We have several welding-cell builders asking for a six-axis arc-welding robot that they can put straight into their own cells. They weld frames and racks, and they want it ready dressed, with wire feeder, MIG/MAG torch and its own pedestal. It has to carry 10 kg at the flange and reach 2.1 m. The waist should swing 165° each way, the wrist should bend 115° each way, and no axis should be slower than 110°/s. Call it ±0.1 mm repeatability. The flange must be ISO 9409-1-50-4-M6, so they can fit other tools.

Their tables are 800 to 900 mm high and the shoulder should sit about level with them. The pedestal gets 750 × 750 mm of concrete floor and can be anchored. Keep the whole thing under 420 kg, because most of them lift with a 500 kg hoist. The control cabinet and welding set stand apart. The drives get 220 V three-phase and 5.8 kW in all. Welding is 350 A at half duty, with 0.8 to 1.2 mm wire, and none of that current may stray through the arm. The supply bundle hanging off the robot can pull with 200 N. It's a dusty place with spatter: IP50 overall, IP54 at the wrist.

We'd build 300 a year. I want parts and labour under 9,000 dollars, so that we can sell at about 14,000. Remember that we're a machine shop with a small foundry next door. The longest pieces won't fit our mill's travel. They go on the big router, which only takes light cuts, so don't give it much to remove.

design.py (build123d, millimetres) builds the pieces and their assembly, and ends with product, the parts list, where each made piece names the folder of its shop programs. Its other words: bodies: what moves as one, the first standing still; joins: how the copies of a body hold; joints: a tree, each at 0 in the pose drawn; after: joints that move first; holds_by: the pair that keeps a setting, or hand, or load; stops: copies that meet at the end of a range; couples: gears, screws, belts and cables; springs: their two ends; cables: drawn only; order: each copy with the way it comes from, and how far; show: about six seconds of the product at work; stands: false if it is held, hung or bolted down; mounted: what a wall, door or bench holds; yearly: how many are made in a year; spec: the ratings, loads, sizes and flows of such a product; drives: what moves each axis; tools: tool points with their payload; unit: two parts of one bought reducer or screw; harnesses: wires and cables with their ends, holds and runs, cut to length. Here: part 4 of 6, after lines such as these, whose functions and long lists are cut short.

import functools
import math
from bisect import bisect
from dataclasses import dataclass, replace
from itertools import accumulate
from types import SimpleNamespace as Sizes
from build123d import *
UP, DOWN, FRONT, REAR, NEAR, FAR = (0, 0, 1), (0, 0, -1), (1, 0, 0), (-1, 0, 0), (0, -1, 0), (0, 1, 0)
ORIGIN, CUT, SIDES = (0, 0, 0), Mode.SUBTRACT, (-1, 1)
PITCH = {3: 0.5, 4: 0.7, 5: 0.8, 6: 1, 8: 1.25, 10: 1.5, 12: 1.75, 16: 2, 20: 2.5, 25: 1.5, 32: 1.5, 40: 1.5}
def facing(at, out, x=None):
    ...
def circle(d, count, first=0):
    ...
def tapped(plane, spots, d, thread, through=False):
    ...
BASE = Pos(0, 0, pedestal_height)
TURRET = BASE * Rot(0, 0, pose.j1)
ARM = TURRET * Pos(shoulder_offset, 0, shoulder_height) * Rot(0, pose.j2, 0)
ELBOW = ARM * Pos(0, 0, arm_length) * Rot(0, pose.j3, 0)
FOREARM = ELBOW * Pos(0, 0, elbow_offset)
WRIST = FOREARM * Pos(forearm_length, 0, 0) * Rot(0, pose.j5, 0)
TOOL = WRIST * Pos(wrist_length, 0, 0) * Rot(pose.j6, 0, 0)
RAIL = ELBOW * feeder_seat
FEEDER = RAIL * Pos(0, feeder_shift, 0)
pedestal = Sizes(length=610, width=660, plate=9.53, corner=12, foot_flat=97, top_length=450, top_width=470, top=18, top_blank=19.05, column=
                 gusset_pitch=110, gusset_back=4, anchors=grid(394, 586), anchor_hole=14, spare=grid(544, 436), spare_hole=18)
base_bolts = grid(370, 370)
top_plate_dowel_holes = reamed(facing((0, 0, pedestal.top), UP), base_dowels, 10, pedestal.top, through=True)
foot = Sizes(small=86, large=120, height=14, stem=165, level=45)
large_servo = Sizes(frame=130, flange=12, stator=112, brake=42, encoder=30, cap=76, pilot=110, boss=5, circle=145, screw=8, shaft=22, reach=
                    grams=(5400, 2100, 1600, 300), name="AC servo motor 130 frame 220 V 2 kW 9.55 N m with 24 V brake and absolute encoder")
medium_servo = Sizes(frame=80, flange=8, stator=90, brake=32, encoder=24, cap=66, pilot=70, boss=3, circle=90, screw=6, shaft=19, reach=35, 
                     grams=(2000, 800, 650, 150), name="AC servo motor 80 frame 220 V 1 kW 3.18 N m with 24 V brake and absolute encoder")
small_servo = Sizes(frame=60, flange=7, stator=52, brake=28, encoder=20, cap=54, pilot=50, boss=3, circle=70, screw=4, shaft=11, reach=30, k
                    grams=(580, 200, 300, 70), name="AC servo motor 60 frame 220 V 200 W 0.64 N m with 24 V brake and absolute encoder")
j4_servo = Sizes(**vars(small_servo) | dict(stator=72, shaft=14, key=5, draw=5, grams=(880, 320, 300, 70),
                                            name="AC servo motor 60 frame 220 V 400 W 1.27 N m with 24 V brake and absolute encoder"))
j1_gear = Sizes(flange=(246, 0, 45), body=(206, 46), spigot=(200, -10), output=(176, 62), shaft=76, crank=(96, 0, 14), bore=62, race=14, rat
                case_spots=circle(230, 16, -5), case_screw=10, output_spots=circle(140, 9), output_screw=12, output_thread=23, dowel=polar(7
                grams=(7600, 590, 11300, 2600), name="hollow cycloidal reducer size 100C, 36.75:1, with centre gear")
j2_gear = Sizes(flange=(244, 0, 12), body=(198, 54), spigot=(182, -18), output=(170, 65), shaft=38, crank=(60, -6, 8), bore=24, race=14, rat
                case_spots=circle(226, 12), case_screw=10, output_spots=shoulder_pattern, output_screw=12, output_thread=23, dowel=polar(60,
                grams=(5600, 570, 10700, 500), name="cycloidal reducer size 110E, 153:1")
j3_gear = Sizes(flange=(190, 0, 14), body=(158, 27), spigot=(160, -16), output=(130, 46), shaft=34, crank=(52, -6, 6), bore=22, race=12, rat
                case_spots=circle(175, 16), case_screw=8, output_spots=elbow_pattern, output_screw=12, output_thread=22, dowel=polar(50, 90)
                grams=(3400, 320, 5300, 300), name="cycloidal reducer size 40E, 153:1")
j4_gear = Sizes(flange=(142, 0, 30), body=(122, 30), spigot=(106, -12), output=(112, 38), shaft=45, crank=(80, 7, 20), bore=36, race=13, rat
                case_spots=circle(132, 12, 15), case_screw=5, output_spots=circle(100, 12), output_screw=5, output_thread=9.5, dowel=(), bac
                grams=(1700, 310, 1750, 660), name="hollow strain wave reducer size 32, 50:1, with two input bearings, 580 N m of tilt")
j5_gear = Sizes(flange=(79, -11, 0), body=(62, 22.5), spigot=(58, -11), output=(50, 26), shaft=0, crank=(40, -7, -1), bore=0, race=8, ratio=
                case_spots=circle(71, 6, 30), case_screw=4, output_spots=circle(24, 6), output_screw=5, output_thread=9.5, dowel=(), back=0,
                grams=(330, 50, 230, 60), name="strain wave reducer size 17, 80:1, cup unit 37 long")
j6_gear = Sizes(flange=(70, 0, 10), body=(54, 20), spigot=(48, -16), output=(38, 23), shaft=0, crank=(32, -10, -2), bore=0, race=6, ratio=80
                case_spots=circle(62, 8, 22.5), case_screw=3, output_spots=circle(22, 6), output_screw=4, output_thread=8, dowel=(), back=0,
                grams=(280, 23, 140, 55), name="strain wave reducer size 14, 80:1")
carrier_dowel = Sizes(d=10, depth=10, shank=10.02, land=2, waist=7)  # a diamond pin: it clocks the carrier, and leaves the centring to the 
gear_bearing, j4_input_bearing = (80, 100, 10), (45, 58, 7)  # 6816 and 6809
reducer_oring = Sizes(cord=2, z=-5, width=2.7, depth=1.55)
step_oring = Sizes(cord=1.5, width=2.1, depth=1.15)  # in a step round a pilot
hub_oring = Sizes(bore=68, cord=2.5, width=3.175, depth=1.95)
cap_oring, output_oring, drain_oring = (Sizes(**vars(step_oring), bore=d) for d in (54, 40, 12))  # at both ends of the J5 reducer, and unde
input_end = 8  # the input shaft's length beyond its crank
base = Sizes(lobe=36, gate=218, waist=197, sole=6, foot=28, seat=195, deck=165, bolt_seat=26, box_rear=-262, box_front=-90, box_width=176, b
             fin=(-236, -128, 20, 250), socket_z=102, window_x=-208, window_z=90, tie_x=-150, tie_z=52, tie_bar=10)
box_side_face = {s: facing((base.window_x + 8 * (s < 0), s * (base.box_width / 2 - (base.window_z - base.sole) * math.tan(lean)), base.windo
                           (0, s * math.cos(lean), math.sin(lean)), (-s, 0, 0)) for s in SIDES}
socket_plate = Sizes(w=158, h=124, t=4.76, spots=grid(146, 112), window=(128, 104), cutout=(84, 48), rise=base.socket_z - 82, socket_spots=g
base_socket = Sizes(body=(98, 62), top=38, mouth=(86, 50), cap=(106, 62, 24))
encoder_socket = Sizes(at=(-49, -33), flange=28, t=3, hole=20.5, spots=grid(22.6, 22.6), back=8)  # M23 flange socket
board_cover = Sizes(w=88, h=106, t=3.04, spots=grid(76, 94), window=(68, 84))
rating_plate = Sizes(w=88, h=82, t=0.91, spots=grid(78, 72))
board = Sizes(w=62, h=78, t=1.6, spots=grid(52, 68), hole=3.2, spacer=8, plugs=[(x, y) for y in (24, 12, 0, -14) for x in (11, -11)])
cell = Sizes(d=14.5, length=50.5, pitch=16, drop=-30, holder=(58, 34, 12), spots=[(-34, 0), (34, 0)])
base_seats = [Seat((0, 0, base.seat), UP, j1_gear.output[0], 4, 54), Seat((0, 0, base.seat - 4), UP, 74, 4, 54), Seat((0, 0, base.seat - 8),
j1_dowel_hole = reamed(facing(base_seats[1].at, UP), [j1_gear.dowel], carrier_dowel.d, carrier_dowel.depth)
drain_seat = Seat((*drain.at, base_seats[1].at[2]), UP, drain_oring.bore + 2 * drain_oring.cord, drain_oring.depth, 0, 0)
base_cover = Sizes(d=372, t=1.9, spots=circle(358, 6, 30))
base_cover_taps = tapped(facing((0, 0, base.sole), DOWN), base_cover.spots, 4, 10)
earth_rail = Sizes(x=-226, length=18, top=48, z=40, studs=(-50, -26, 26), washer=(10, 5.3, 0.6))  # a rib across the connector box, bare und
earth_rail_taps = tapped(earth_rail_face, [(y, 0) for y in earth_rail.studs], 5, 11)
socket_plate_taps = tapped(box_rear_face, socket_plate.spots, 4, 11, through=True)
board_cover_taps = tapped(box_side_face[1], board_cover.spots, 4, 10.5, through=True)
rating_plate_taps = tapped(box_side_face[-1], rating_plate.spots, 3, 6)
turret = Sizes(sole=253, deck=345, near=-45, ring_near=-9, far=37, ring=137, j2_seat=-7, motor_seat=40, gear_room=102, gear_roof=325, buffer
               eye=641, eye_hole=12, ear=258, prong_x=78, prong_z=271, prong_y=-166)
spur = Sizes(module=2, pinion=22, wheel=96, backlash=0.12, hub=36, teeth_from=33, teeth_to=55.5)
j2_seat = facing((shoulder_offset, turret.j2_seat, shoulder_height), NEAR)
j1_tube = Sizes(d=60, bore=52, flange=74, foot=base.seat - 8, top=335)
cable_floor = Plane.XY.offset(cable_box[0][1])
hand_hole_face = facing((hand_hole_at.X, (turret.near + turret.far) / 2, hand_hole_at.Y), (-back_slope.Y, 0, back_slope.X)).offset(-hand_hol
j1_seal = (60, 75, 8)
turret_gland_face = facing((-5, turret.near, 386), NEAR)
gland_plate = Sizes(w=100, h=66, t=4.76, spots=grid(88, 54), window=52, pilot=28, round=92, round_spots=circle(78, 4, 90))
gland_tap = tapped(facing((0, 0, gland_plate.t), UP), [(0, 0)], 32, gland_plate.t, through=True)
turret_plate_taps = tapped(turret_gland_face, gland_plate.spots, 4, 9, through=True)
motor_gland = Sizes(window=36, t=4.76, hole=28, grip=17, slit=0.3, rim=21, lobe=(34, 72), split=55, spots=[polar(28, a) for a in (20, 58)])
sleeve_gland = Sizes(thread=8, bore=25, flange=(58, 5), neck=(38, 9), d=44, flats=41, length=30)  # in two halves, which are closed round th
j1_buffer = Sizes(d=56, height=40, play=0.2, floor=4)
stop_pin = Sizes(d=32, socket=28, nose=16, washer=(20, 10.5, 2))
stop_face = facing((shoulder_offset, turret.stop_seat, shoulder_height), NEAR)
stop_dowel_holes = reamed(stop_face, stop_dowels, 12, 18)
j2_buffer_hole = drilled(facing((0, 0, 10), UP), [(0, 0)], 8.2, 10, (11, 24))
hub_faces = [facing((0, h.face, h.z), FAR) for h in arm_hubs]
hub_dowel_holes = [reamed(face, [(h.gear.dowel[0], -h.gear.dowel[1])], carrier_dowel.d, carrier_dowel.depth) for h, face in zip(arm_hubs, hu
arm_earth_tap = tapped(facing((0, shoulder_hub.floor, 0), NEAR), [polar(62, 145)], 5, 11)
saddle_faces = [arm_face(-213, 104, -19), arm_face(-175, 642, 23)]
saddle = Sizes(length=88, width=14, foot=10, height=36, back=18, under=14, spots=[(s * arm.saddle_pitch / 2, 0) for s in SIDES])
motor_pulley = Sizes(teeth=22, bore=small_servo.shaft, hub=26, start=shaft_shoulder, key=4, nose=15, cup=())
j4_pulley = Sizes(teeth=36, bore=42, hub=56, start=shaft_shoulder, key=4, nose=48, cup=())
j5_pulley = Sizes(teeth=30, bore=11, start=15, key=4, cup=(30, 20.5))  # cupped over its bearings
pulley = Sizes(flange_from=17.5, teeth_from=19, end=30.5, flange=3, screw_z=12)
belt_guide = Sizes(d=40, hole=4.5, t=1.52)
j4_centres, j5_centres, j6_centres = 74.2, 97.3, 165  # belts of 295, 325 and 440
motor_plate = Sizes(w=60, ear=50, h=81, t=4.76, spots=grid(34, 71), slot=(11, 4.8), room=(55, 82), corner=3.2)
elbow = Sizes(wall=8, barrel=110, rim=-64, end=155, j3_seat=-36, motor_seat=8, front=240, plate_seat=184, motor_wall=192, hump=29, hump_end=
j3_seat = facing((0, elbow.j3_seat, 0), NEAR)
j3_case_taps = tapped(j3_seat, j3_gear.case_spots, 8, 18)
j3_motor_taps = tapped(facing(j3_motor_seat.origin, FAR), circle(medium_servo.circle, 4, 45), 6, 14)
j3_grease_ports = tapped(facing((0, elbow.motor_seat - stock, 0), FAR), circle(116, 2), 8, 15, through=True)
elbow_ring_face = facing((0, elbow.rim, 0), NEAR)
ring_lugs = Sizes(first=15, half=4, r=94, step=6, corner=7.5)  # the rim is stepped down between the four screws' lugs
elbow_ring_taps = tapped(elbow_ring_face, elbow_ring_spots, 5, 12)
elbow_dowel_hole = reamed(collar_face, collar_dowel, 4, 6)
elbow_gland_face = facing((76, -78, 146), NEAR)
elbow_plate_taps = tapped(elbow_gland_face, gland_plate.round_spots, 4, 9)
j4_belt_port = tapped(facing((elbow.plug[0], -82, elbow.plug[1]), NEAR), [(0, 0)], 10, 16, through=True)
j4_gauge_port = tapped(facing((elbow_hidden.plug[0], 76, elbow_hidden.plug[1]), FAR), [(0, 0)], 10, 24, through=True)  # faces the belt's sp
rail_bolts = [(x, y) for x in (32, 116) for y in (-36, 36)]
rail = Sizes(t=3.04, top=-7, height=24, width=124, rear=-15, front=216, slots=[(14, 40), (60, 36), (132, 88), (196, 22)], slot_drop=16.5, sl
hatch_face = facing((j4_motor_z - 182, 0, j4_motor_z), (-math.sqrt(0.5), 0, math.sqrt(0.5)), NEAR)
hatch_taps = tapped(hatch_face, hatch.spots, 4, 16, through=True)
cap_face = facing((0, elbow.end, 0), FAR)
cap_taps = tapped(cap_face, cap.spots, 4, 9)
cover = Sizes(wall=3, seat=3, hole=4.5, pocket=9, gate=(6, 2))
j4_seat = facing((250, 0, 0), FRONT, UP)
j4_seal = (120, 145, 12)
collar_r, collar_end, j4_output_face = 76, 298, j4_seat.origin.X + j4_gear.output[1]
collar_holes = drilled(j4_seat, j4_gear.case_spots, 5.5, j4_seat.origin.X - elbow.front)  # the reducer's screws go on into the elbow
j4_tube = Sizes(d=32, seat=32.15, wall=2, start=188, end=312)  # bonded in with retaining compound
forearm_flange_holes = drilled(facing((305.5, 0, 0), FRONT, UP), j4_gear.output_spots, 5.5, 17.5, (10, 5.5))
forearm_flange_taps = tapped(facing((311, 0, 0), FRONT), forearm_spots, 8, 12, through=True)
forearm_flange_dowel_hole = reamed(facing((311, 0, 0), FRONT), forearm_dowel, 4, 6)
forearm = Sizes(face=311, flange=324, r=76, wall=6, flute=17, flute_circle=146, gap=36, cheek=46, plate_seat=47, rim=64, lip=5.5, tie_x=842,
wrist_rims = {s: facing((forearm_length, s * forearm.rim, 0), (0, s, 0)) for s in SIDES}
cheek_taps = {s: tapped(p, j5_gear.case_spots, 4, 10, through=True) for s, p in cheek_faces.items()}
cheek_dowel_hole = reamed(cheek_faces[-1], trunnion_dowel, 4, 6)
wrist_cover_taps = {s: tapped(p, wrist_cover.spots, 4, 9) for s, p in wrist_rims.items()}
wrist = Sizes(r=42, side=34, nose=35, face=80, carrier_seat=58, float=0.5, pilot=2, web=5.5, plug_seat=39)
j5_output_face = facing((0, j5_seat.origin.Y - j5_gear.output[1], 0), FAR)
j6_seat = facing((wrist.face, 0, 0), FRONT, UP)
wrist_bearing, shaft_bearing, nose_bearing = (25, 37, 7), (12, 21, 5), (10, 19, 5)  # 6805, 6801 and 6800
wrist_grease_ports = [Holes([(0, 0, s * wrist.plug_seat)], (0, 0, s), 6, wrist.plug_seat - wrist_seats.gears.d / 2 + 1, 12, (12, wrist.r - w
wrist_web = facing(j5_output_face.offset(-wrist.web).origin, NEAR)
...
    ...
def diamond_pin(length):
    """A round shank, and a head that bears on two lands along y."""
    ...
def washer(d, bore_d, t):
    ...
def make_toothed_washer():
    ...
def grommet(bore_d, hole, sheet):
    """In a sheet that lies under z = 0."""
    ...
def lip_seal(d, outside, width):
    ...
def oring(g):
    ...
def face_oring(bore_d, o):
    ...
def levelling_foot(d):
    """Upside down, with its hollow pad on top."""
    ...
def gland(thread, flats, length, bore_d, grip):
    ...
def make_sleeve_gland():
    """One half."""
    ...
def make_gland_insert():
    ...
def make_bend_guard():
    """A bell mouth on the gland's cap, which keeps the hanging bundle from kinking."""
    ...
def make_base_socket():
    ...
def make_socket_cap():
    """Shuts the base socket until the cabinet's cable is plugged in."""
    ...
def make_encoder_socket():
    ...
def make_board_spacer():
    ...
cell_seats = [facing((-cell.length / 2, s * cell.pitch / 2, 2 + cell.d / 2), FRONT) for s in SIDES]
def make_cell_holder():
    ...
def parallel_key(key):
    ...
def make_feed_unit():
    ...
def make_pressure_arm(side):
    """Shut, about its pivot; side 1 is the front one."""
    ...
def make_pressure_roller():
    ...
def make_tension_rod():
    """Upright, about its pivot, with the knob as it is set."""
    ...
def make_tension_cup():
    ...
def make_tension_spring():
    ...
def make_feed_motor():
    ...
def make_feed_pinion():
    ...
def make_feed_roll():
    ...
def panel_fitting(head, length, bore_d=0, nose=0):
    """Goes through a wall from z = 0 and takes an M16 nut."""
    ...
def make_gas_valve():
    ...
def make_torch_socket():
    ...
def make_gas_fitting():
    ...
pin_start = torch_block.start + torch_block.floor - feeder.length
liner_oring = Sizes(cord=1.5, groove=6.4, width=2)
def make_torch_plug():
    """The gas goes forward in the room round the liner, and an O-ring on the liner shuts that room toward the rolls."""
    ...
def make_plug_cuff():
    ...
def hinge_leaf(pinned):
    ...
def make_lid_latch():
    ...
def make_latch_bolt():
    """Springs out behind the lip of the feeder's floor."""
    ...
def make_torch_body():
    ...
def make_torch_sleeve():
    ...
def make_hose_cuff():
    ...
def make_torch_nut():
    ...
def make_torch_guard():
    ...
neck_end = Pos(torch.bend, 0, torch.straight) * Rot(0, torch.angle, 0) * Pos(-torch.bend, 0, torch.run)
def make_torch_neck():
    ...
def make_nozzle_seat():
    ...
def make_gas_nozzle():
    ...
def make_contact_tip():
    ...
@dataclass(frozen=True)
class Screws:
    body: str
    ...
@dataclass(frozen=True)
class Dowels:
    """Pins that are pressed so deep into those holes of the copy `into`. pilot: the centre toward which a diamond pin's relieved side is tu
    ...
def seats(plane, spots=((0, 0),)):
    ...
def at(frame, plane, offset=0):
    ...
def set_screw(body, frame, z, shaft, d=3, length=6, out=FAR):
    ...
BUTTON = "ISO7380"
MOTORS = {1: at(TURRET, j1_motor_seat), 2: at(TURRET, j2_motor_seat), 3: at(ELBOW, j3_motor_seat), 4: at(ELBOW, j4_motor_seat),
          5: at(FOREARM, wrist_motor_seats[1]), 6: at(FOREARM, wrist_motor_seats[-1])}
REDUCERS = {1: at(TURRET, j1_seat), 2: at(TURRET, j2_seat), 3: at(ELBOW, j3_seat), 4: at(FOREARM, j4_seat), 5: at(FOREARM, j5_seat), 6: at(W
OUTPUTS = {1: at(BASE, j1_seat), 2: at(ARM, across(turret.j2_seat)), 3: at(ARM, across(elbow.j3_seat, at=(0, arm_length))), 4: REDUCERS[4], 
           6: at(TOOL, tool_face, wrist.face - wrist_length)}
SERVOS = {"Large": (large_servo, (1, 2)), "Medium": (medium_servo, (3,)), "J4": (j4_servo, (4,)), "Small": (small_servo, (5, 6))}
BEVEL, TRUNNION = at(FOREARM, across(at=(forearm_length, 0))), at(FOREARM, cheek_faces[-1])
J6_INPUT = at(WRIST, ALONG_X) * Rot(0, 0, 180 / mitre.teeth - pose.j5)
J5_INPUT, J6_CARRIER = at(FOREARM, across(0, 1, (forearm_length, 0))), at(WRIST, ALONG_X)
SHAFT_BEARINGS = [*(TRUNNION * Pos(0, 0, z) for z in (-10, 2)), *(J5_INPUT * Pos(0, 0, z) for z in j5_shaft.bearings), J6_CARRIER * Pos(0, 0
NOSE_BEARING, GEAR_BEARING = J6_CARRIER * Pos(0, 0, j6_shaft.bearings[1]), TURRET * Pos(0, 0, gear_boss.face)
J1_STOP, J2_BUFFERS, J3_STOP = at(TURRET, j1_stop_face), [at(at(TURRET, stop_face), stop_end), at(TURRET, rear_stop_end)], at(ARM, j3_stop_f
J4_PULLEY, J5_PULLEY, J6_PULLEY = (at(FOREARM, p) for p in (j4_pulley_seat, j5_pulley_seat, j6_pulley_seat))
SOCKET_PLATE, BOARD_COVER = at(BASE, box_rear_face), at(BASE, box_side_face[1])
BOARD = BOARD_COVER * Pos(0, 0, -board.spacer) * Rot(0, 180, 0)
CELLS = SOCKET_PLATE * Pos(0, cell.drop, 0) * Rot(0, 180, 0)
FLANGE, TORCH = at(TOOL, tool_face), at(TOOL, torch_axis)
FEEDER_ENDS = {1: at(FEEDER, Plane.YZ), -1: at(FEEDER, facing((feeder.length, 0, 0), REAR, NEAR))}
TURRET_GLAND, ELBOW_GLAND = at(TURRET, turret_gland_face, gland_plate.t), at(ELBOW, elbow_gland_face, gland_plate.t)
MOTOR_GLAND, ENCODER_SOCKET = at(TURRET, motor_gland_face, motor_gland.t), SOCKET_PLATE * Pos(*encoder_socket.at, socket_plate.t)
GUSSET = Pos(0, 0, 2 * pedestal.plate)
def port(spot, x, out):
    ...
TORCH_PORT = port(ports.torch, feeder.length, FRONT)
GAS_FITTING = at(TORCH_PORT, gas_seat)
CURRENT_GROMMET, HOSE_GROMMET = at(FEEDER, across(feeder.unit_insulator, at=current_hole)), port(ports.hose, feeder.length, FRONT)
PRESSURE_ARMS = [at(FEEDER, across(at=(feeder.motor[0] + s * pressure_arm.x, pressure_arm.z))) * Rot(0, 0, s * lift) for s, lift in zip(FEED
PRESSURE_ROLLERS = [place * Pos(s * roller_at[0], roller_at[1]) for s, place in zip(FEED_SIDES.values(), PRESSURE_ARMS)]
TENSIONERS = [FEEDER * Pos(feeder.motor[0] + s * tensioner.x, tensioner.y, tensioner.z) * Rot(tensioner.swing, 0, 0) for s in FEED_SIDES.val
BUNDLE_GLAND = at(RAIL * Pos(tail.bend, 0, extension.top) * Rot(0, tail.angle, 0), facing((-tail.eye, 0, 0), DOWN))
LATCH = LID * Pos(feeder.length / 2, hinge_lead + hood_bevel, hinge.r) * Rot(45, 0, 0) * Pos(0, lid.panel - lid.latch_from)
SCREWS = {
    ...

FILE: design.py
    "J3 case screw": Screws("elbow", ELBOW, j3_case_taps, 8, 30, j3_gear.flange[2]),
    "J3 motor screw": Screws("elbow", ELBOW, j3_motor_taps, 6, 20, medium_servo.flange),
    "J3 draw screw": Screws("J3 rotor", REDUCERS[3], seats(Plane.XY), 6, 35, j3_gear.crank[2] + input_end),
    "J3 grease plug": Screws("elbow", ELBOW, j3_grease_ports, 8, 10),
    "Elbow ring screw": Screws("elbow", ELBOW, elbow_ring_taps, 5, 16, ring_lugs.step),
    "Motor cap screw": Screws("elbow", ELBOW, cap_taps, 4, 10, cover.seat),
    "Hatch screw": Screws("elbow", ELBOW, hatch_taps, 4, 10, cover.seat),
    "J4 belt plug": Screws("elbow", ELBOW, j4_belt_port, 10, 12, 0, BUTTON),
    "J4 gauge plug": Screws("elbow", ELBOW, j4_gauge_port, 10, 12, 0, BUTTON),
    "J4 case screw": Screws("elbow", FOREARM, collar_holes, 5, 50, j4_gear.flange[2]),
    "J4 output screw": Screws("forearm", FOREARM, forearm_flange_holes, 5, 25),
    "Forearm screw": Screws("forearm", FOREARM, forearm_flange_taps, 8, 25, forearm.flange - forearm.face),

    "J5 case screw": Screws("forearm", FOREARM, cheek_taps[1], 4, 25, j5_cap_holes.depth - j5_gear.flange[1]),
    "Trunnion screw": Screws("forearm", FOREARM, cheek_taps[-1], 4, 16, 7),
    "J5 mastering plug": Screws("forearm", TRUNNION, trunnion_plug_tap, 5, 6),
    "J5 output screw": Screws("wrist", WRIST, seats(wrist_web, j5_gear.output_spots[1:]), 5, 14),
    "J5 flush screw": Screws("wrist", WRIST, wrist_countersink, 5, 14, (FLAT_HEADS[5][0] - wrist_countersink.cone) / 2, "ISO10642"),
    "Wrist grease plug": Screws("wrist", WRIST, wrist_grease_ports, 6, 10, 0, BUTTON),
    "J6 case screw": Screws("wrist", WRIST, j6_case_taps, 3, 16, j6_gear.flange[2]),
    "J6 carrier screw": Screws("wrist", J6_CARRIER, j6_carrier_holes, 3, 8, 0, BUTTON),
    "J6 output screw": Screws("tool", FLANGE, tool_flange_holes, 4, 10),
    "Near cover screw": Screws("forearm", FOREARM, wrist_cover_taps[-1], 4, 10, cover.seat),
    "Far cover screw": Screws("forearm", FOREARM, wrist_cover_taps[1], 4, 10, cover.seat),
    "J5 guide screw": Screws("J5 rotor", MOTORS[5], seats(Plane.XY), 4, 8, pulley.end + belt_guide.t, BUTTON),
    "J6 guide screw": Screws("J6 rotor", MOTORS[6], seats(Plane.XY), 4, 8, pulley.end + belt_guide.t, BUTTON),
    "J4 input set screw": set_screw("J4 input", J4_PULLEY, pulley.screw_z, j4_pulley.bore / 2),
    "J5 pulley screw": Screws("J5 input", J5_PULLEY, seats(Plane.XY), 4, 8, pulley.end + belt_guide.t, BUTTON),
    "J5 hub set screw": set_screw("J5 input", J5_INPUT, *j5_shaft.flats[0][::-1], 3, 4, FRONT),
    "J6 hub set screw": set_screw("J6 input", J6_INPUT, *j6_shaft.flats[1][::-1], 3, 4, FRONT),
    "Bevel pulley set screw": set_screw("bevel shaft", J6_PULLEY, pulley.screw_z, motor_pulley.bore / 2),
    "Bevel gear set screw": set_screw("bevel shaft", BEVEL, mitre.screw_z, mitre.flat, 4, 5, FRONT),
    "J6 input set screw": set_screw("J6 input", J6_INPUT, mitre.screw_z, mitre.flat, 4, 5, FRONT),
    "Adapter screw": Screws("tool", FLANGE, adapter_holes, 6, 16),
    "Bracket screw": Screws("tool", TOOL, bracket_holes, 6, 16),
    "Clamp foot screw": Screws("tool", TOOL, bracket_leg_holes, 6, 16),
    "Clamp screw": Screws("tool", TOOL, clamp_cap_holes, 5, 25),
    "Socket plate screw": Screws("base", BASE, socket_plate_taps, 4, 12, socket_plate.t),
    "Socket screw": Screws("base", SOCKET_PLATE, socket_taps[0], 4, 10, 5),
    "Encoder socket screw": Screws("base", SOCKET_PLATE, socket_taps[3], 3, 8, encoder_socket.t),
    "Plate earth screw": Screws("base", SOCKET_PLATE, seats(facing((*socket_plate.earth, 0), DOWN)), 5, 6, earth_rail.washer[2]),
    "Base earth screw": Screws("base", BASE, earth_rail_taps, 5, 10, earth_rail.washer[2]),
    "Arm earth screw": Screws("upper arm", ARM, arm_earth_tap, 5, 10, earth_rail.washer[2]),
    "Base cover screw": Screws("base", BASE, base_cover_taps, 4, 10, base_cover.t, BUTTON),
    "Cell holder screw": Screws("base", CELLS, seats(Plane.XY, cell.spots), 3, 6, 2),
    "Board cover screw": Screws("base", BASE, board_cover_taps, 4, 10, board_cover.t),
    "Board screw": Screws("base", BOARD, seats(Plane.XY, board.spots), 3, 6, board.t),
    "Rating plate screw": Screws("base", BASE, rating_plate_taps, 3, 6, rating_plate.t, BUTTON),
    "Turret plate screw": Screws("turret", TURRET, turret_plate_taps, 4, 12, gland_plate.t),
    "Elbow plate screw": Screws("elbow", ELBOW, elbow_plate_taps, 4, 12, gland_plate.t, BUTTON),
    "Rail screw": Screws("elbow", RAIL, seats(Plane.XY, rail_bolts), 6, 16, rail.top, BUTTON),
    "Extension screw": Screws("elbow", RAIL, seats(Plane.XY, extension.bolts), 6, 16, rail.top, BUTTON),
    "Bundle bracket screw": Screws("elbow", RAIL, seats(Plane.XY, extension.tail_bolts), 6, 16, extension.top + tail.t, BUTTON),
    "Feeder screw": Screws("elbow", RAIL, seats(Plane.XY, rail.case_bolts), 6, 25, feeder.t + bush_stack, BUTTON),
    "Feed unit screw": Screws("elbow", FEEDER, seats(across(), feeder.unit_spots), 6, 30, unit_screw_holes.depth + bush_stack),
    "Lug screw": Screws("elbow", FEEDER, lug_tap, 8, 12, 1.6),
    "Torch pin screw": Screws("elbow", FEEDER, pin_clamp_hole, 6, 30),
    "Torch socket screw": Screws("elbow", FEEDER, block_holes, 6, 25),
    "Feed motor screw": Screws("elbow", FEEDER, feed_motor_taps, 4, 12, 4),
    "Hood top screw": Screws("elbow", FEEDER, seats(Plane.XY, [(x, feeder.top_screw) for x in (feeder.screw_x, feeder.length - feeder.screw_x)]), 3, 5, feeder.height + feeder.t, BUTTON),
    "Hood side screw": Screws("elbow", FEEDER, seats(ALONG_Y, [(x, -z) for x in (feeder.screw_x, feeder.length - feeder.screw_x) for z in feeder.side_screws]), 3, 5,
                              feeder.width / 2 + feeder.t, BUTTON),
    "Hinge screw": Screws("elbow", HINGE, seats(Plane.XY, hinge_spots), 3, 5, hinge.t - hinge.r, BUTTON),
    "Lid screw": Screws("lid", LID, seats(facing(ORIGIN, DOWN), [(u, -v) for u, v in hinge_spots]), 3, 5, hinge.t - hinge.r, BUTTON),
}
for axis, link in ((4, "elbow"), (5, "forearm"), (6, "forearm")):
    SCREWS[f"J{axis} motor screw"] = Screws(link, MOTORS[axis], seats(facing(ORIGIN, DOWN), circle(small_servo.circle, 4, 45)), 4, 12, small_servo.flange)
    SCREWS[f"J{axis} plate screw"] = Screws(link, MOTORS[axis], seats(facing(ORIGIN, DOWN) if axis == 4 else Plane.XY.offset(motor_plate.t), motor_plate.spots), 4, 12)
    SCREWS[f"J{axis} motor set screw"] = set_screw(f"J{axis} rotor", MOTORS[axis], pulley.screw_z, (j4_servo if axis == 4 else small_servo).shaft / 2)
EARTH_SCREWS = ("Plate earth screw", "Base earth screw", "Arm earth screw")
DOWELS = {
    "Base dowel": Dowels("base", "Top plate-1", BASE * Pos(0, 0, -pedestal.top), top_plate_dowel_holes, 24, 14),
    "J1 dowel": Dowels("base", "Base-1", BASE, j1_dowel_hole, 20, carrier_dowel.depth, base_seats[1].at),
    "Stop bar dowel": Dowels("turret", "Turret-1", TURRET, stop_dowel_holes, 30, stop_dowel_holes.depth),
    "J2 dowel": Dowels("upper arm", "Upper arm-1", ARM, hub_dowel_holes[0], 20, carrier_dowel.depth, tuple(hub_faces[0].origin)),
    "J3 dowel": Dowels("upper arm", "Upper arm-1", ARM, hub_dowel_holes[1], 20, carrier_dowel.depth, tuple(hub_faces[1].origin)),
    "Collar dowel": Dowels("elbow", "Elbow-1", ELBOW, elbow_dowel_hole, 12, 6),
    "Forearm dowel": Dowels("forearm", "Forearm flange-1", FOREARM, forearm_flange_dowel_hole, 12, 6),
    "Trunnion dowel": Dowels("forearm", "Forearm-1", FOREARM, cheek_dowel_hole, 12, 6),
    "Tool dowel": Dowels("tool", "Tool flange-1", FLANGE, tool_flange_dowel, 12, 6),
    "Bracket dowel": Dowels("tool", "Torch adapter-1", FLANGE, adapter_dowel_holes, 12, 6),
    "Clamp dowel": Dowels("tool", "Torch bracket-1", TOOL, bracket_leg_dowel_holes, 12, 6),
    "Torch key": Dowels("tool", "Torch clamp-1", TOOL, torch_key_hole, 10, torch_key_hole.depth),
}


# Clinch nuts: their screws, how far under the heads they sit, and the sheet of each
ENDS = ("Feeder rear-1", "Feeder front-1")
CLINCHED = {"Case nut": [("Hood top screw", 2 * feeder.t, ENDS), ("Hood side screw", 2 * feeder.t, [sheet for sheet in ENDS for _ in feeder.side_screws])],
            "Hinge nut": [("Hinge screw", hinge.t + feeder.t, ["Feeder hood-1"] * 4), ("Lid screw", hinge.t + feeder.t, ["Feeder lid-1"] * 4)],
            "Feeder nut": [("Feeder screw", SCREWS["Feeder screw"].lift - rail.top + rail.t, ["Feeder rail-1"] * 4),
                           ("Feed unit screw", SCREWS["Feed unit screw"].lift + feeder.unit_insulator + feeder.partition, ["Feeder partition-1"] * 3)]}


def clinch_nuts(name):
    return [place * Pos(0, 0, -depth) * Rot(180, 0, 0) * clinch_nut(SCREWS[s].d) for s, depth, _ in CLINCHED[name] for place in SCREWS[s].places]


def screws(name):
    s = SCREWS[name]
    return [place * screw(s.standard, s.d, s.length) for place in s.places]


def dowels(name):
    pins = DOWELS[name]
    return each(diamond_pin(pins.length) if pins.pilot else dowel(pins.holes.d, pins.length), pins.places)


def under(t, *names):
    """The places of the washers of those screws."""
    return [place * Pos(0, 0, -t) for name in names for place in SCREWS[name].places]


def each(piece, places):
    return [place * piece for place in places]


def motors(part, size):
    sizes, axes = SERVOS[size]
    return each(part(sizes), [MOTORS[k] for k in axes])


def gussets(*turns):
    return [GUSSET * Rot(0, 0, turn) * across((s * pedestal.gusset_pitch + pedestal.plate) / 2).location for turn in turns for s in SIDES]


if __name__ == "__main__":
    assembly = Compound(children=[
        Pos(0, 0, 0) * make_floor_plate(),  # Floor plate-1
        Pos(0, 0, pedestal.plate) * make_foot_plate(),  # Foot plate-1
        GUSSET * make_column(),  # Column-1
        *each(make_short_gusset(), gussets(0, 180)),  # Short gusset
        *each(make_long_gusset(), gussets(90, 270)),  # Long gusset
        BASE * Pos(0, 0, -pedestal.top) * make_top_plate(),  # Top plate-1
        *each(sleeve(12, 0, -45, 0), [Pos(x, y, 45) for x, y in pedestal.anchors]),  # Anchor stud
        *each(sleeve(24, 13, 0, 2.5), [Pos(x, y, pedestal.plate) for x, y in pedestal.anchors]),  # Anchor washer
        *each(nut("ISO4032 M12"), [Pos(x, y, pedestal.plate + 2.5) for x, y in pedestal.anchors]),  # Anchor nut
        *each(levelling_foot(foot.small), [BASE * Pos(x, y, foot.level) for x, y in base_bolts[:3]]),  # Levelling foot
        BASE * Pos(*base_bolts[3], foot.level + 8) * levelling_foot(foot.large),  # Wide levelling foot-1
        *each(nut("ISO4032 M20"), [BASE * Pos(x, y, base.bolt_seat) for x, y in base_bolts]),  # Base nut
        BASE * make_base(),  # Base-1
        at(BASE, facing((0, 0, base.sole), DOWN)) * make_base_cover(),  # Base cover-1
        *each(make_toothed_washer(), under(earth_rail.washer[2], *EARTH_SCREWS)),  # Toothed washer
        ENCODER_SOCKET * make_encoder_socket(),  # Encoder socket-1
        SOCKET_PLATE * make_socket_plate(),  # Socket plate-1
        SOCKET_PLATE * Pos(0, socket_plate.rise, socket_plate.t) * make_base_socket(),  # Base socket-1
        SOCKET_PLATE * Pos(0, socket_plate.rise, socket_plate.t + base_socket.top) * make_socket_cap(),  # Socket cap-1
        CELLS * make_cell_holder(),  # Cell holder-1
        *each(sleeve(cell.d, 0, 0, cell.length), [at(CELLS, seat) for seat in cell_seats]),  # Encoder cell
        BOARD_COVER * make_board_cover(),  # Board cover-1
        *each(make_board_spacer(), [BOARD_COVER * Pos(u, v) for u, v in board.spots]),  # Board spacer
        BOARD * make_encoder_board(),  # Encoder board-1
        at(BASE, box_side_face[-1]) * make_rating_plate(),  # Rating plate-1
        BASE * Pos(0, 0, j1_tube.foot) * make_j1_cable_tube(),  # J1 cable tube-1
        TURRET * Pos(0, 0, turret.gear_roof) * lip_seal(*j1_seal),  # J1 lip seal-1
        TURRET * make_turret(),  # Turret-1
        at(TURRET, cable_floor) * make_waist_bracket(),  # Waist bracket-1
        at(TURRET, hand_hole_face) * make_turret_cover(),  # Turret cover-1
        BASE * Pos(drain_seat.at) * Pos(0, 0, -drain_oring.depth / 2) * face_oring(drain_oring.bore, drain_oring),  # Drain O-ring-1
        GEAR_BEARING * bearing_ring(gear_bearing, False),  # Gear bearing inner-1
        GEAR_BEARING * bearing_ring(gear_bearing, True),  # Gear bearing outer-1
        J1_STOP * make_j1_buffer(),  # J1 buffer-1
        J1_STOP * make_j1_stop_pin(),  # J1 stop pin-1
        J1_STOP * Pos(0, 0, j1_buffer.height) * washer(*stop_pin.washer),  # Buffer washer-1
        at(TURRET, stop_face) * make_j2_stop_bar(),  # J2 stop bar-1
        *each(make_j2_buffer(), J2_BUFFERS),  # J2 buffer
        *each(sleeve(8, 6.2, 0, j2_buffer_hole.depth), J2_BUFFERS),  # Buffer sleeve
        J3_STOP * make_j3_stop_pin(),  # J3 stop pin-1
        J3_STOP * make_j3_buffer(),  # J3 buffer-1
        at(TURRET, turret_gland_face) * make_turret_gland_plate(),  # Turret gland plate-1
        *each(make_sleeve_gland(), [place * Rot(0, 0, turn) for place in (TURRET_GLAND, ELBOW_GLAND) for turn in (0, 180)]),  # Sleeve gland
        *each(make_motor_gland(), [MOTOR_GLAND * Pos(0, 0, -motor_gland.t), MOTOR_GLAND * Rot(180, 0, 0)]),  # Motor gland
        MOTOR_GLAND * make_gland_insert(),  # Gland insert-1
        MOTORS[1] * make_j1_pinion(),  # J1 pinion-1
        MOTORS[1] * Pos(0, 0, spur.teeth_to) * make_pinion_washer(),  # Pinion washer-1
        *each(face_oring(large_servo.pilot, step_oring), [MOTORS[k] * Pos(0, 0, step_oring.depth / 2) for k in (1, 2)]),  # Large pilot O-ring
        *each(face_oring(medium_servo.pilot, step_oring), [p * Pos(0, 0, step_oring.depth / 2) for p in (MOTORS[3], OUTPUTS[1] * Pos(0, 0, j1_gear.output[1]))]),  # Small pilot O-ring
        *each(face_oring(hub_oring.bore, hub_oring), [at(ARM, face, -hub_oring.depth / 2) for face in hub_faces]),  # Hub O-ring
        ARM * make_upper_arm(),  # Upper arm-1
        *each(make_conduit_saddle(), [at(ARM, face, -saddle.under) for face in saddle_faces]),  # Conduit saddle
        ELBOW * make_elbow(),  # Elbow-1
        at(ELBOW, elbow_ring_face) * make_elbow_ring(),  # Elbow ring-1
        at(ELBOW, cap_face) * make_motor_cap(),  # Motor cap-1
        at(ELBOW, hatch_face) * make_elbow_hatch(),  # Elbow hatch-1
        at(ELBOW, elbow_gland_face) * make_elbow_gland_plate(),  # Elbow gland plate-1
        FOREARM * make_j4_collar(),  # J4 collar-1
        at(FOREARM, ALONG_X, collar_end - j4_seal[2]) * lip_seal(*j4_seal),  # J4 lip seal-1
        FOREARM * make_forearm_flange(),  # Forearm flange-1
        at(FOREARM, ALONG_X, j4_tube.start) * make_j4_cable_tube(),  # J4 cable tube-1
        FOREARM * make_forearm(),  # Forearm-1
        *each(make_wrist_cover(), [at(FOREARM, rim) for rim in wrist_rims.values()]),  # Wrist cover
        *each(make_motor_plate(), [MOTORS[k] for k in (4, 5, 6)]),  # Motor plate
        MOTORS[4] * make_j4_motor_pulley(),  # J4 motor pulley-1
        *each(make_motor_pulley(), [MOTORS[5], MOTORS[6], J6_PULLEY]),  # Motor pulley
        *each(make_belt_guide(), [place * Pos(0, 0, pulley.end) for place in (MOTORS[5], MOTORS[6], J5_PULLEY)]),  # Belt guide
        J4_PULLEY * make_j4_pulley(),  # J4 pulley-1
        J5_PULLEY * make_j5_pulley(),  # J5 pulley-1
        MOTORS[4] * Rot(0, 0, 180) * timing_belt(j4_pulley, j4_centres),  # J4 belt-1
        MOTORS[5] * timing_belt(j5_pulley, j5_centres),  # J5 belt-1
        MOTORS[6] * timing_belt(motor_pulley, j6_centres),  # J6 belt-1
        WRIST * make_wrist_body(),  # Wrist body-1
        TRUNNION * make_trunnion(),  # Trunnion-1
        TRUNNION * Pos(0, 0, -19) * bearing_ring(wrist_bearing, False),  # Wrist bearing inner-1
        TRUNNION * Pos(0, 0, -19) * bearing_ring(wrist_bearing, True),  # Wrist bearing outer-1
        *each(bearing_ring(shaft_bearing, False), SHAFT_BEARINGS),  # Shaft bearing inner
        *each(bearing_ring(shaft_bearing, True), SHAFT_BEARINGS),  # Shaft bearing outer
        NOSE_BEARING * bearing_ring(nose_bearing, False),  # Nose bearing inner-1
        NOSE_BEARING * bearing_ring(nose_bearing, True),  # Nose bearing outer-1
        BEVEL * make_bevel_shaft(),  # Bevel shaft-1
        at(BEVEL, key_seat(bevel_shaft.key)) * parallel_key(bevel_shaft.key),  # Bevel key-1
        J5_INPUT * make_j5_input_cap(),  # J5 input cap-1
        at(J5_INPUT, j5_cap_face, -cap_oring.depth / 2) * face_oring(cap_oring.bore, cap_oring),  # J5 cap O-ring-1
        at(WRIST, j5_output_face, -output_oring.depth / 2) * face_oring(output_oring.bore, output_oring),  # J5 output O-ring-1
        at(WRIST, j6_seat, -step_oring.depth / 2) * face_oring(j6_gear.spigot[0], step_oring),  # J6 O-ring-1
        J5_INPUT * make_j5_input_shaft(),  # J5 input shaft-1
        at(J5_INPUT, key_seat(j5_shaft.key)) * parallel_key(j5_shaft.key),  # J5 key-1
        J5_PULLEY * Pos(0, 0, j5_pulley.cup[1] - shim) * washer(17, j5_pulley.bore, shim),  # Pulley shim-1
        J6_CARRIER * make_j6_input_carrier(),  # J6 input carrier-1
        J6_INPUT * make_j6_input_shaft(),  # J6 input shaft-1
        *each(washer(14, mitre.bore, shim), [place * Pos(0, 0, mitre.back) for place in (BEVEL, J6_INPUT)]),  # Gear shim
        *each(make_mitre_gear(), [BEVEL, J6_INPUT]),  # Mitre gear
        *motors(servo_stator, "Large"),  # Large servo stator
        *motors(servo_rotor, "Large"),  # Large servo rotor
        *motors(servo_brake, "Large"),  # Large servo brake
        *motors(servo_encoder, "Large"),  # Large servo encoder
        *motors(servo_stator, "Medium"),  # Medium servo stator
        *motors(servo_rotor, "Medium"),  # Medium servo rotor
        *motors(servo_brake, "Medium"),  # Medium servo brake
        *motors(servo_encoder, "Medium"),  # Medium servo encoder
        *motors(servo_stator, "J4"),  # J4 servo stator
        *motors(servo_rotor, "J4"),  # J4 servo rotor
        *motors(servo_brake, "J4"),  # J4 servo brake
        *motors(servo_encoder, "J4"),  # J4 servo encoder
        *motors(servo_stator, "Small"),  # Small servo stator
        *motors(servo_rotor, "Small"),  # Small servo rotor
        *motors(servo_brake, "Small"),  # Small servo brake
        *motors(servo_encoder, "Small"),  # Small servo encoder
        REDUCERS[1] * reducer_case(j1_gear),  # J1 reducer case-1
        REDUCERS[1] * reducer_bearing(j1_gear),  # J1 main bearing-1
        OUTPUTS[1] * make_j1_carrier(),  # J1 reducer carrier-1
        REDUCERS[1] * Pos(0, 0, reducer_oring.z) * oring(j1_gear),  # J1 O-ring-1
        REDUCERS[2] * reducer_case(j2_gear),  # J2 reducer case-1
        REDUCERS[2] * reducer_bearing(j2_gear),  # J2 main bearing-1
        OUTPUTS[2] * reducer_output(j2_gear),  # J2 reducer carrier-1
        REDUCERS[2] * Pos(0, 0, reducer_oring.z) * oring(j2_gear),  # J2 O-ring-1

        REDUCERS[3] * reducer_case(j3_gear),  # J3 reducer case-1
        REDUCERS[3] * reducer_bearing(j3_gear),  # J3 main bearing-1
        OUTPUTS[3] * reducer_output(j3_gear),  # J3 reducer carrier-1
        REDUCERS[3] * Pos(0, 0, reducer_oring.z) * oring(j3_gear),  # J3 O-ring-1
        REDUCERS[4] * reducer_case(j4_gear),  # J4 circular spline-1
        REDUCERS[4] * reducer_bearing(j4_gear),  # J4 cross roller bearing-1
        OUTPUTS[4] * reducer_output(j4_gear),  # J4 flexspline-1
        *each(washer(j4_input_bearing[1], *j4_input_bearing[::2]), [REDUCERS[4] * Pos(0, 0, z) for z in input_bearing_levels(j4_gear)]),  # J4 input bearing
        REDUCERS[5] * reducer_case(j5_gear),  # J5 circular spline-1
        REDUCERS[5] * reducer_bearing(j5_gear),  # J5 cross roller bearing-1
        OUTPUTS[5] * reducer_output(j5_gear),  # J5 flexspline-1
        REDUCERS[6] * reducer_case(j6_gear),  # J6 circular spline-1
        REDUCERS[6] * reducer_bearing(j6_gear),  # J6 cross roller bearing-1
        OUTPUTS[6] * reducer_output(j6_gear),  # J6 flexspline-1
        REDUCERS[1] * make_j1_centre_gear(),  # J1 centre gear-1
        at(TURRET, facing(j2_seat.origin, NEAR, UP)) * keyed_input(j2_gear, large_servo, turret.motor_seat - turret.j2_seat),  # J2 input gear-1
        at(ELBOW, facing(j3_seat.origin, NEAR, DOWN)) * keyed_input(j3_gear, medium_servo, elbow.motor_seat - elbow.j3_seat),  # J3 input gear-1
        REDUCERS[4] * belted_input(j4_gear, j4_pulley, j4_seat.origin.X - j4_pulley_seat.origin.X),  # J4 wave generator-1
        REDUCERS[5] * wave_generator(j5_gear),  # J5 wave generator-1
        J6_INPUT * Pos(0, 0, wrist.face) * wave_generator(j6_gear),  # J6 wave generator-1
        FLANGE * make_tool_flange(),  # Tool flange-1
        FLANGE * make_torch_adapter(),  # Torch adapter-1
        TOOL * make_torch_bracket(),  # Torch bracket-1
        TOOL * make_torch_clamp(),  # Torch clamp-1
        TOOL * make_clamp_cap(),  # Clamp cap-1
        TORCH * make_torch_body(),  # Torch body-1
        TORCH * make_torch_sleeve(),  # Torch sleeve-1
        at(TORCH, across(-torch_lug.half, at=torch_lug.screw)) * screw("ISO4762", 6, 2 * torch_lug.half),  # Neck screw-1
        *each(make_torch_nut(), [TORCH * Pos(0, 0, z) for z in torch.nuts]),  # Torch nut
        TORCH * make_hose_cuff(),  # Hose cuff-1
        TORCH * make_torch_guard(),  # Torch guard-1
        TORCH * make_torch_neck(),  # Torch neck-1
        TORCH * neck_end * make_nozzle_seat(),  # Nozzle seat-1
        TORCH * neck_end * Pos(0, 0, torch.seat) * make_gas_nozzle(),  # Gas nozzle-1
        TORCH * neck_end * Pos(0, 0, torch.seat) * make_contact_tip(),  # Contact tip-1
        RAIL * Pos(0, 0, rail.top - rail.t) * make_feeder_rail(),  # Feeder rail-1
        RAIL * Pos(0, 0, extension.top - extension.t) * make_extension_rail(),  # Extension rail-1
        RAIL * Pos(0, 0, extension.top) * make_bundle_bracket(),  # Bundle bracket-1
        *each(make_lock_nut(), [at(RAIL, facing((x, y, extension.top - extension.t), DOWN)) for x, y in extension.bolts + extension.tail_bolts]),  # Rail nut
        RAIL * make_feeder_insulator(),  # Feeder insulator-1
        *each(make_insulating_bush(), under(bush_stack, "Feeder screw", "Feed unit screw")),  # Insulating bush
        *each(make_feeder_washer(), under(feeder_washer.t, "Feeder screw", "Feed unit screw")),  # Feeder washer
        *clinch_nuts("Case nut"),  # Case nut
        *clinch_nuts("Hinge nut"),  # Hinge nut
        *clinch_nuts("Feeder nut"),  # Feeder nut
        at(FEEDER, across()) * make_unit_insulator(),  # Unit insulator-1
        BUNDLE_GLAND * gland(40, *tail.cap, 32, tail.conduit),  # Bundle gland-1
        BUNDLE_GLAND * make_bend_guard(),  # Bend guard-1
        at(BUNDLE_GLAND, facing(ORIGIN, DOWN), tail.t) * nut("gland nut M40"),  # Gland nut-1
        FEEDER * make_feeder_floor(),  # Feeder floor-1
        FEEDER_ENDS[1] * make_feeder_rear(),  # Feeder rear-1
        FEEDER_ENDS[-1] * make_feeder_front(),  # Feeder front-1
        at(FEEDER, across(feeder.unit_insulator + feeder.partition)) * make_feeder_partition(),  # Feeder partition-1
        FEEDER * Pos(0, 0, feeder.height) * make_feeder_hood(),  # Feeder hood-1
        LID * Pos(0, 0, hinge.r) * make_feeder_lid(),  # Feeder lid-1
        *each(hinge_leaf(True), [HINGE * Pos(x, 0) for x in feeder.hinges]),  # Hinge leaf
        *each(hinge_leaf(False), [LID * Pos(x, 0) * Rot(0, 180, 0) for x in feeder.hinges]),  # Hinge wing
        HINGE * Pos(feeder.length / 2, lid.bumper_at, -hinge.r) * sleeve(lid.bumper[0], 0, 0, lid.bumper[1]),  # Lid bumper-1
        LATCH * make_lid_latch(),  # Lid latch-1
        LATCH * make_latch_bolt(),  # Latch bolt-1
        FEEDER * make_feed_unit(),  # Feed unit-1
        at(FEEDER, feed_motor_seat) * make_feed_motor(),  # Feed motor-1
        at(FEEDER, across(at=feed_pinion_at)) * make_feed_pinion(),  # Feed pinion-1
        *each(make_feed_roll(), [at(FEEDER, across(at=spot)) * Rot(0, 0, s * feed_gears.slope) for spot, s in zip(feed_rolls_at, (1, -1))]),  # Feed roll
        PRESSURE_ARMS[0] * make_pressure_arm(1),  # Front pressure arm-1
        PRESSURE_ARMS[1] * make_pressure_arm(-1),  # Rear pressure arm-1
        *each(make_pressure_roller(), PRESSURE_ROLLERS),  # Pressure roller
        *each(make_tension_rod(), TENSIONERS),  # Tension rod
        *each(make_tension_cup(), TENSIONERS),  # Tension cup
        *each(make_tension_spring(), TENSIONERS),  # Tensioner spring
        port(ports.inlet, 0, REAR) * panel_fitting(22, 22, 3, 10),  # Wire inlet-1
        port(ports.power, 0, REAR) * panel_fitting(28, 30),  # Power socket-1
        port(ports.control, 0, REAR) * panel_fitting(22, 14),  # Control socket-1
        port(ports.nipple, feeder.length, FRONT) * panel_fitting(20, 26, 4, 10),  # Gas nipple-1
        port(ports.gas, feeder.t, FRONT) * make_gas_valve(),  # Gas valve-1
        *each(nut("ISO4035 M16"), [*(port(p, feeder.t, FRONT) for p in (ports.inlet, ports.power, ports.control)), port(ports.nipple, feeder.length - feeder.t, REAR), port(ports.gas, 0, REAR)]),  # Panel nut
        FEEDER * make_torch_socket(),  # Torch socket-1
        *each(washer(16, 8.4, 1.6), under(1.6, "Lug screw")),  # Lug washer
        TORCH_PORT * grommet(*grommets.large, feeder.t),  # Torch grommet-1
        CURRENT_GROMMET * grommet(*grommets.large, feeder.partition),  # Current grommet-1
        HOSE_GROMMET * grommet(*grommets.small, feeder.t),  # Hose grommet-1
        TORCH_PORT * make_torch_plug(),  # Torch plug-1
        TORCH_PORT * make_plug_cuff(),  # Plug cuff-1
        TORCH_PORT * sleeve(*torch_pin.liner, pin_start, torch_pin.end + 30),  # Torch liner-1
        TORCH_PORT * Pos(0, 0, torch_pin.seal) * face_oring(torch_pin.liner[0] - 0.3, liner_oring),  # Liner O-ring-1
        GAS_FITTING * make_gas_fitting(),  # Gas fitting-1
        *dowels("Base dowel"),  # Base dowel
        *dowels("J1 dowel"),  # J1 dowel
        *dowels("Stop bar dowel"),  # Stop bar dowel
        *dowels("J2 dowel"),  # J2 dowel
        *dowels("J3 dowel"),  # J3 dowel
        *dowels("Collar dowel"),  # Collar dowel
        *dowels("Forearm dowel"),  # Forearm dowel
        *dowels("Trunnion dowel"),  # Trunnion dowel
        *dowels("Tool dowel"),  # Tool dowel
        *dowels("Bracket dowel"),  # Bracket dowel
        *dowels("Clamp dowel"),  # Clamp dowel
        *dowels("Torch key"),  # Torch key
        *screws("J1 case screw"),  # J1 case screw
        *screws("J1 carrier screw"),  # J1 carrier screw
        *screws("J1 motor screw"),  # J1 motor screw
        *screws("J1 buffer screw"),  # J1 buffer screw
        *screws("J1 grease plug"),  # J1 grease plug
        *screws("J1 level plug"),  # J1 level plug
        *screws("J1 drain plug"),  # J1 drain plug
        *screws("Waist bracket screw"),  # Waist bracket screw
        *screws("Turret cover screw"),  # Turret cover screw
        *screws("Motor gland screw"),  # Motor gland screw
        *screws("Pinion screw"),  # Pinion screw
        *screws("J2 case screw"),  # J2 case screw
        *screws("J2 motor screw"),  # J2 motor screw
        *screws("J2 draw screw"),  # J2 draw screw
        *screws("J2 grease plug"),  # J2 grease plug
        *screws("J2 carrier screw"),  # J2 carrier screw
        *screws("Stop bar screw"),  # Stop bar screw
        *screws("Front buffer screw"),  # Front buffer screw
        *screws("Rear buffer screw"),  # Rear buffer screw
        *screws("Arm grease plug"),  # Arm grease plug
        *screws("Lower saddle screw"),  # Lower saddle screw
        *screws("Upper saddle screw"),  # Upper saddle screw
        *screws("J3 carrier screw"),  # J3 carrier screw
        *screws("J3 case screw"),  # J3 case screw
        *screws("J3 motor screw"),  # J3 motor screw
        *screws("J3 draw screw"),  # J3 draw screw
        *screws("J3 grease plug"),  # J3 grease plug
        *screws("Elbow ring screw"),  # Elbow ring screw
        *screws("Motor cap screw"),  # Motor cap screw
        *screws("Hatch screw"),  # Hatch screw
        *screws("J4 belt plug"),  # J4 belt plug
        *screws("J4 gauge plug"),  # J4 gauge plug
        *screws("J4 case screw"),  # J4 case screw
        *screws("J4 output screw"),  # J4 output screw
        *screws("Forearm screw"),  # Forearm screw
        *screws("J5 case screw"),  # J5 case screw
        *screws("Trunnion screw"),  # Trunnion screw
        *screws("J5 mastering plug"),  # J5 mastering plug
        *screws("J5 output screw"),  # J5 output screw
        *screws("J5 flush screw"),  # J5 flush screw
        *screws("Wrist grease plug"),  # Wrist grease plug
        *screws("J6 case screw"),  # J6 case screw
        *screws("J6 output screw"),  # J6 output screw
        *screws("Near cover screw"),  # Near cover screw
        *screws("Far cover screw"),  # Far cover screw
        *screws("J5 guide screw"),  # J5 guide screw
        *screws("J6 guide screw"),  # J6 guide screw
        *screws("J4 input set screw"),  # J4 input set screw
        *screws("J5 pulley screw"),  # J5 pulley screw
        *screws("J5 hub set screw"),  # J5 hub set screw
        *screws("J6 hub set screw"),  # J6 hub set screw
        *screws("J6 carrier screw"),  # J6 carrier screw
        *screws("Bevel pulley set screw"),  # Bevel pulley set screw
        *screws("Bevel gear set screw"),  # Bevel gear set screw
        *screws("J6 input set screw"),  # J6 input set screw
        *screws("Adapter screw"),  # Adapter screw
        *screws("Bracket screw"),  # Bracket screw
        *screws("Clamp foot screw"),  # Clamp foot screw
        *screws("Clamp screw"),  # Clamp screw
        *screws("Socket plate screw"),  # Socket plate screw
        *screws("Socket screw"),  # Socket screw
        *screws("Encoder socket screw"),  # Encoder socket screw
        *screws("Plate earth screw"),  # Plate earth screw
        *screws("Base earth screw"),  # Base earth screw
        *screws("Arm earth screw"),  # Arm earth screw
        *screws("Base cover screw"),  # Base cover screw
        *screws("Cell holder screw"),  # Cell holder screw
        *screws("Board cover screw"),  # Board cover screw
        *screws("Board screw"),  # Board screw
        *screws("Rating plate screw"),  # Rating plate screw
        *screws("Turret plate screw"),  # Turret plate screw
        *screws("Elbow plate screw"),  # Elbow plate screw
        *screws("Rail screw"),  # Rail screw
        *screws("Extension screw"),  # Extension screw
        *screws("Bundle bracket screw"),  # Bundle bracket screw
        *screws("Feeder screw"),  # Feeder screw
        *screws("Feed unit screw"),  # Feed unit screw
        *screws("Lug screw"),  # Lug screw
        *screws("Torch pin screw"),  # Torch pin screw
        *screws("Torch socket screw"),  # Torch socket screw
        *screws("Feed motor screw"),  # Feed motor screw
        *screws("Hood top screw"),  # Hood top screw
        *screws("Hood side screw"),  # Hood side screw
        *screws("Hinge screw"),  # Hinge screw
        *screws("Lid screw"),  # Lid screw
        *screws("J4 motor screw"),  # J4 motor screw
        *screws("J4 plate screw"),  # J4 plate screw
        *screws("J4 motor set screw"),  # J4 motor set screw
        *screws("J5 motor screw"),  # J5 motor screw
        *screws("J5 plate screw"),  # J5 plate screw
        *screws("J5 motor set screw"),  # J5 motor set screw
        *screws("J6 motor screw"),  # J6 motor screw
        *screws("J6 plate screw"),  # J6 plate screw
        *screws("J6 motor set screw"),  # J6 motor set screw
    ])


# The product

def copies(name, count=None):
    return [f"{name}-{k + 1}" for k in range(count or len((SCREWS | DOWELS)[name].places))]


def spot(frame, point=ORIGIN):
    return [round(v, 3) for v in (frame * Pos(*point)).position]


def way(frame, direction=UP):
    return [round(v, 6) for v in (frame * Pos(*direction)).position - frame.position]


def motor(axis):
    """The copies of that axis's servo: stator, brake, encoder, rotor."""
    size, axes = next((size, axes) for size, (_, axes) in SERVOS.items() if axis in axes)
    return [f"{size} servo {part}-{axes.index(axis) + 1}" for part in ("stator", "brake", "encoder", "rotor")]


def reducer(axis):
    """The copies of that axis's reducer: case, main bearing, output, input."""
    parts = ("case", "main bearing", "carrier", "centre gear" if axis == 1 else "input gear") if axis < 4 else ("circular spline", "cross roller bearing", "flexspline", "wave generator")
    return [f"J{axis} {'reducer ' * (part in ('case', 'carrier'))}{part}-1" for part in parts]


def threads(*groups):
    return [{"male": False, "d": h.d, "pitch": PITCH[h.d], "from": list(p), "to": list(Vector(p) - Vector(h.out) * h.thread)} for h in groups for p in h.at]


def thread(d, start, end, male=True):
    return [{"male": male, "d": d, "pitch": PITCH[d], "from": [0, 0, start], "to": [0, 0, end]}]


def bought(name, finish, material=None, grams=None, tapped_as=None):
    return {k: v for k, v in (("bought", name), ("finish", finish), ("material", material), ("grams", grams), ("threads", tapped_as)) if v}


RED, BLACK, BRIGHT, DARK = "#d8203f paint", "#1d1e22 paint", "zinc steel", "blackened steel"
# The foundry heat-treats the A356 castings to T6 (yield 165 MPa, 70 HB or more) before they are machined: screw heads and threads need that hardness.
IRON, CAST, ALU, MILD, C45, SHEET = "ductile iron", "aluminium A356", "aluminium 6061-T6", "mild steel S235", "steel C45", "steel DC01"
MADE = [(MILD, BLACK, "Floor plate, Foot plate, Column, Short gusset, Long gusset, Top plate, Socket plate, Turret gland plate, Bundle bracket"), (IRON, BLACK, "Base"), (IRON, RED, "Turret, Upper arm"),
        (CAST, RED, "Elbow, Forearm, Wrist body"), (ALU, RED, "Elbow ring, Forearm flange"), (ALU, BLACK, "J4 collar"),
        ("ABS", "#3a3c44 plastic", "Wrist cover"), ("ABS", "black plastic", "Motor cap, Elbow hatch"),
        (SHEET, BLACK, "Base cover, Board cover, Feeder floor, Feeder rear, Feeder front, Feeder partition, Feeder hood"),
        (SHEET, "#77787c paint", "Feeder lid"), (MILD, "#77787c paint", "Feeder rail, Extension rail"), (MILD, BRIGHT, "Elbow gland plate, Motor plate, Pinion washer, Belt guide"),
        ("alloy steel 42CrMo4", DARK, "J1 stop pin, J3 stop pin"), (MILD, DARK, "J1 cable tube"),
        (C45, "#6c6d70 paint", "J2 stop bar"), (C45, DARK, "Trunnion, Bevel shaft, J5 input shaft, J6 input shaft, Tool flange"), ("case-hardening steel 16MnCr5", "steel", "J1 pinion"),
        (ALU, "aluminium", "J4 cable tube, Conduit saddle, Motor pulley, J4 motor pulley, J4 pulley, J5 pulley, J5 input cap, J6 input carrier, Torch adapter, Torch bracket, Torch clamp, Clamp cap"),
        (MILD, BRIGHT, "Waist bracket"), ("aluminium 5052-H32", "#4a4b4f paint", "Rating plate"),
        ("TPU", "#c9c7a6 plastic", "J1 buffer"), ("TPU", "#d8cf52 plastic", "J2 buffer, J3 buffer"),
        ("phenolic laminate", "#2b2320 plastic", "Feeder insulator, Unit insulator"), ("FR4", "green", "Encoder board"),
        (SHEET, RED, "Turret cover"), (MILD, BRIGHT, "Motor gland, Feeder washer"), ("phenolic laminate", "#2b2320 plastic", "Insulating bush")]
FEED_UNIT = "four-roll wire feed unit with 24 V 80 W gear motor, sprung pressure arms and tensioners"
TORCH_PLUG = "torch hose plug with notched pin, gas port and sealed liner"
TORCH_UNIT = "air-cooled robot MIG torch 350 A, 36 degree neck, insulated barrel"
pieces = {name: {"folder": name.lower().replace(" ", "_"), "material": material, "finish": finish} for material, finish, names in MADE for name in names.split(", ")}
pieces |= {name: bought(f"{s.standard} M{s.d}x{s.length}", BRIGHT) for name, s in SCREWS.items()}
pieces |= {name: bought("hardened diamond locating pin 10 x 20, shank p6, head 9.96", "steel", "steel", 9.5) if pins.pilot else {"bought": f"ISO2338 {pins.holes.d}x{pins.length}"}
           for name, pins in DOWELS.items()}
pieces |= {
    "Anchor stud": {"bought": "ROD M12x45"}, "Anchor washer": {"bought": "ISO7089 M12"}, "Anchor nut": {"bought": "ISO4032 M12"}, "Base nut": bought("ISO4032 M20", DARK),
    "Case nut": {"bought": "CLINCH M3"}, "Hinge nut": {"bought": "CLINCH M3"}, "Feeder nut": {"bought": "CLINCH M6"},
    "Rail nut": {"bought": "ISO7040 M6"}, "Panel nut": {"bought": "ISO4035 M16"}, "Buffer washer": {"bought": "ISO7089 M10"}, "Lug washer": {"bought": "ISO7089 M8"},
    "Toothed washer": bought("toothed lock washer DIN 6797 A 5.3", BRIGHT, "steel", 0.2),
    "Gear shim": bought("shim ring DIN 988 8 x 14 x 0.5", "steel", "steel", 0.4), "Pulley shim": bought("shim ring DIN 988 11 x 17 x 0.5", "steel", "steel", 0.5),
    **{f"Gear bearing {ring}": bought("ball bearing 6816, 80 x 100 x 10", "steel", "steel", grams) for ring, grams in (("inner", 55), ("outer", 95))},
    **{f"{name} bearing {ring}": {"bought": f"BEARING {size}"} for name, size in (("Wrist", 6805), ("Shaft", 6801), ("Nose", 6800)) for ring in ("inner", "outer")},
    "Levelling foot": bought("levelling foot M20 x 165, pad 86", "chrome", "steel", 640, thread(20, 0, -foot.stem)),
    "Wide levelling foot": bought("levelling foot M20 x 165, pad 120", "chrome", "steel", 900, thread(20, 0, -foot.stem)),
    "Base socket": bought("heavy-duty bulkhead socket with lever, 40 crimp contacts and earth, 500 V 16 A", BLACK, "aluminium", 420),
    "Socket cap": bought("push-in protective cap for the heavy-duty socket", "black plastic", "TPU", 90),
    "Encoder socket": bought("screened flange socket M23, 17 crimp contacts", "chrome", "brass", 45),
    "Cell holder": bought("holder for two AA cells, with leads", "black plastic", "PP", 12), "Encoder cell": bought("lithium cell ER14505 3.6 V 2.4 Ah", "blue plastic", "steel", 18),
    "Board spacer": bought("hexagon spacer M3 x 8, male and female", "brass", "brass", 1.5, thread(3, 0, 3) + thread(3, -board.spacer, -1.5, False)),
    "J1 lip seal": bought("shaft seal 60 x 75 x 8 NBR", "black rubber", "rubber NBR", 18), "J4 lip seal": bought("shaft seal 120 x 145 x 12 NBR", "black rubber", "rubber NBR", 80),
    **{f"{name} O-ring": bought(f"ORING {bore_d}x{o.cord}", "black rubber", "rubber NBR")
       for name, bore_d, o in (("Large pilot", large_servo.pilot, step_oring), ("Small pilot", medium_servo.pilot, step_oring), ("J6", j6_gear.spigot[0], step_oring),
                               *((name, o.bore, o) for name, o in (("Hub", hub_oring), ("J5 cap", cap_oring), ("J5 output", output_oring), ("Drain", drain_oring))))},
    "Sleeve gland": bought("split conduit gland M32 x 1.5", "black plastic", "PA6", 20, thread(gland_tap.d, 0, -sleeve_gland.thread)),
    "Bundle gland": bought("conduit gland M40 x 1.5", "black plastic", "PA6", 55, thread(40, 0, -10)), "Bend guard": bought("bell mouth for 40 mm conduit", "black plastic", "PA6", 40),
    "Gland nut": bought("gland lock nut M40 x 1.5", DARK, "steel", 22, thread(40, 0, 5, False)), "Buffer sleeve": bought("spacer sleeve 8 x 6.2 x 10", BRIGHT, "steel", 1.5),
    "Gland insert": bought("slit grommet for four cables, 28 hole", "black rubber", "rubber NBR", 6),
    **{f"{name} grommet": bought(f"rubber grommet {size[0]} x {size[1]} x {sheet:.1f}", "black rubber", "rubber EPDM", grams)
       for name, size, sheet, grams in (("Torch", grommets.large, feeder.t, 2), ("Current", grommets.large, feeder.partition, 2.3), ("Hose", grommets.small, feeder.t, 0.7))},
    **{f"J{axis} belt": bought(f"timing belt HTD {length}-5M-9", "black rubber", "rubber CR", length / 28) for axis, length in ((4, 295), (5, 325), (6, 440))},
    "Bevel key": bought("parallel key DIN 6885 A 4 x 4 x 14", "steel", "steel", 1.6), "J5 key": bought("parallel key DIN 6885 A 4 x 4 x 8", "steel", "steel", 0.9),
    "Mitre gear": bought("hardened mitre gear, module 1.25, 20 teeth, bore 8", DARK, "steel", 28, threads(tapped(facing((mitre.hub / 2, 0, mitre.screw_z), FRONT), [(0, 0)], 4, 5.5))),
    "Torch key": bought("insulating dowel pin 4 x 10, glass-epoxy", "#c9c7a6 plastic", "FR4", 0.23),
    "Hinge leaf": bought("butt hinge 44 x 34", "chrome", "steel", 10), "Hinge wing": bought("butt hinge 44 x 34", "chrome", "steel", 9),
    "Lid bumper": bought("self-adhesive rubber bumper 12 x 8", "black rubber", "rubber", 1),
    **{name: bought("snap-in sprung slide latch 22 x 40", "black plastic", "PA6", grams) for name, grams in (("Lid latch", 7), ("Latch bolt", 2.5))},
    "Feed unit": bought(FEED_UNIT, "aluminium", "aluminium", 1400, threads(block_taps, feed_motor_taps)),
    "Feed motor": bought(FEED_UNIT, BLACK, "steel", 1050), "Feed pinion": bought(FEED_UNIT, BRIGHT, "steel", 120), "Feed roll": bought(FEED_UNIT, BRIGHT, "steel", 220),
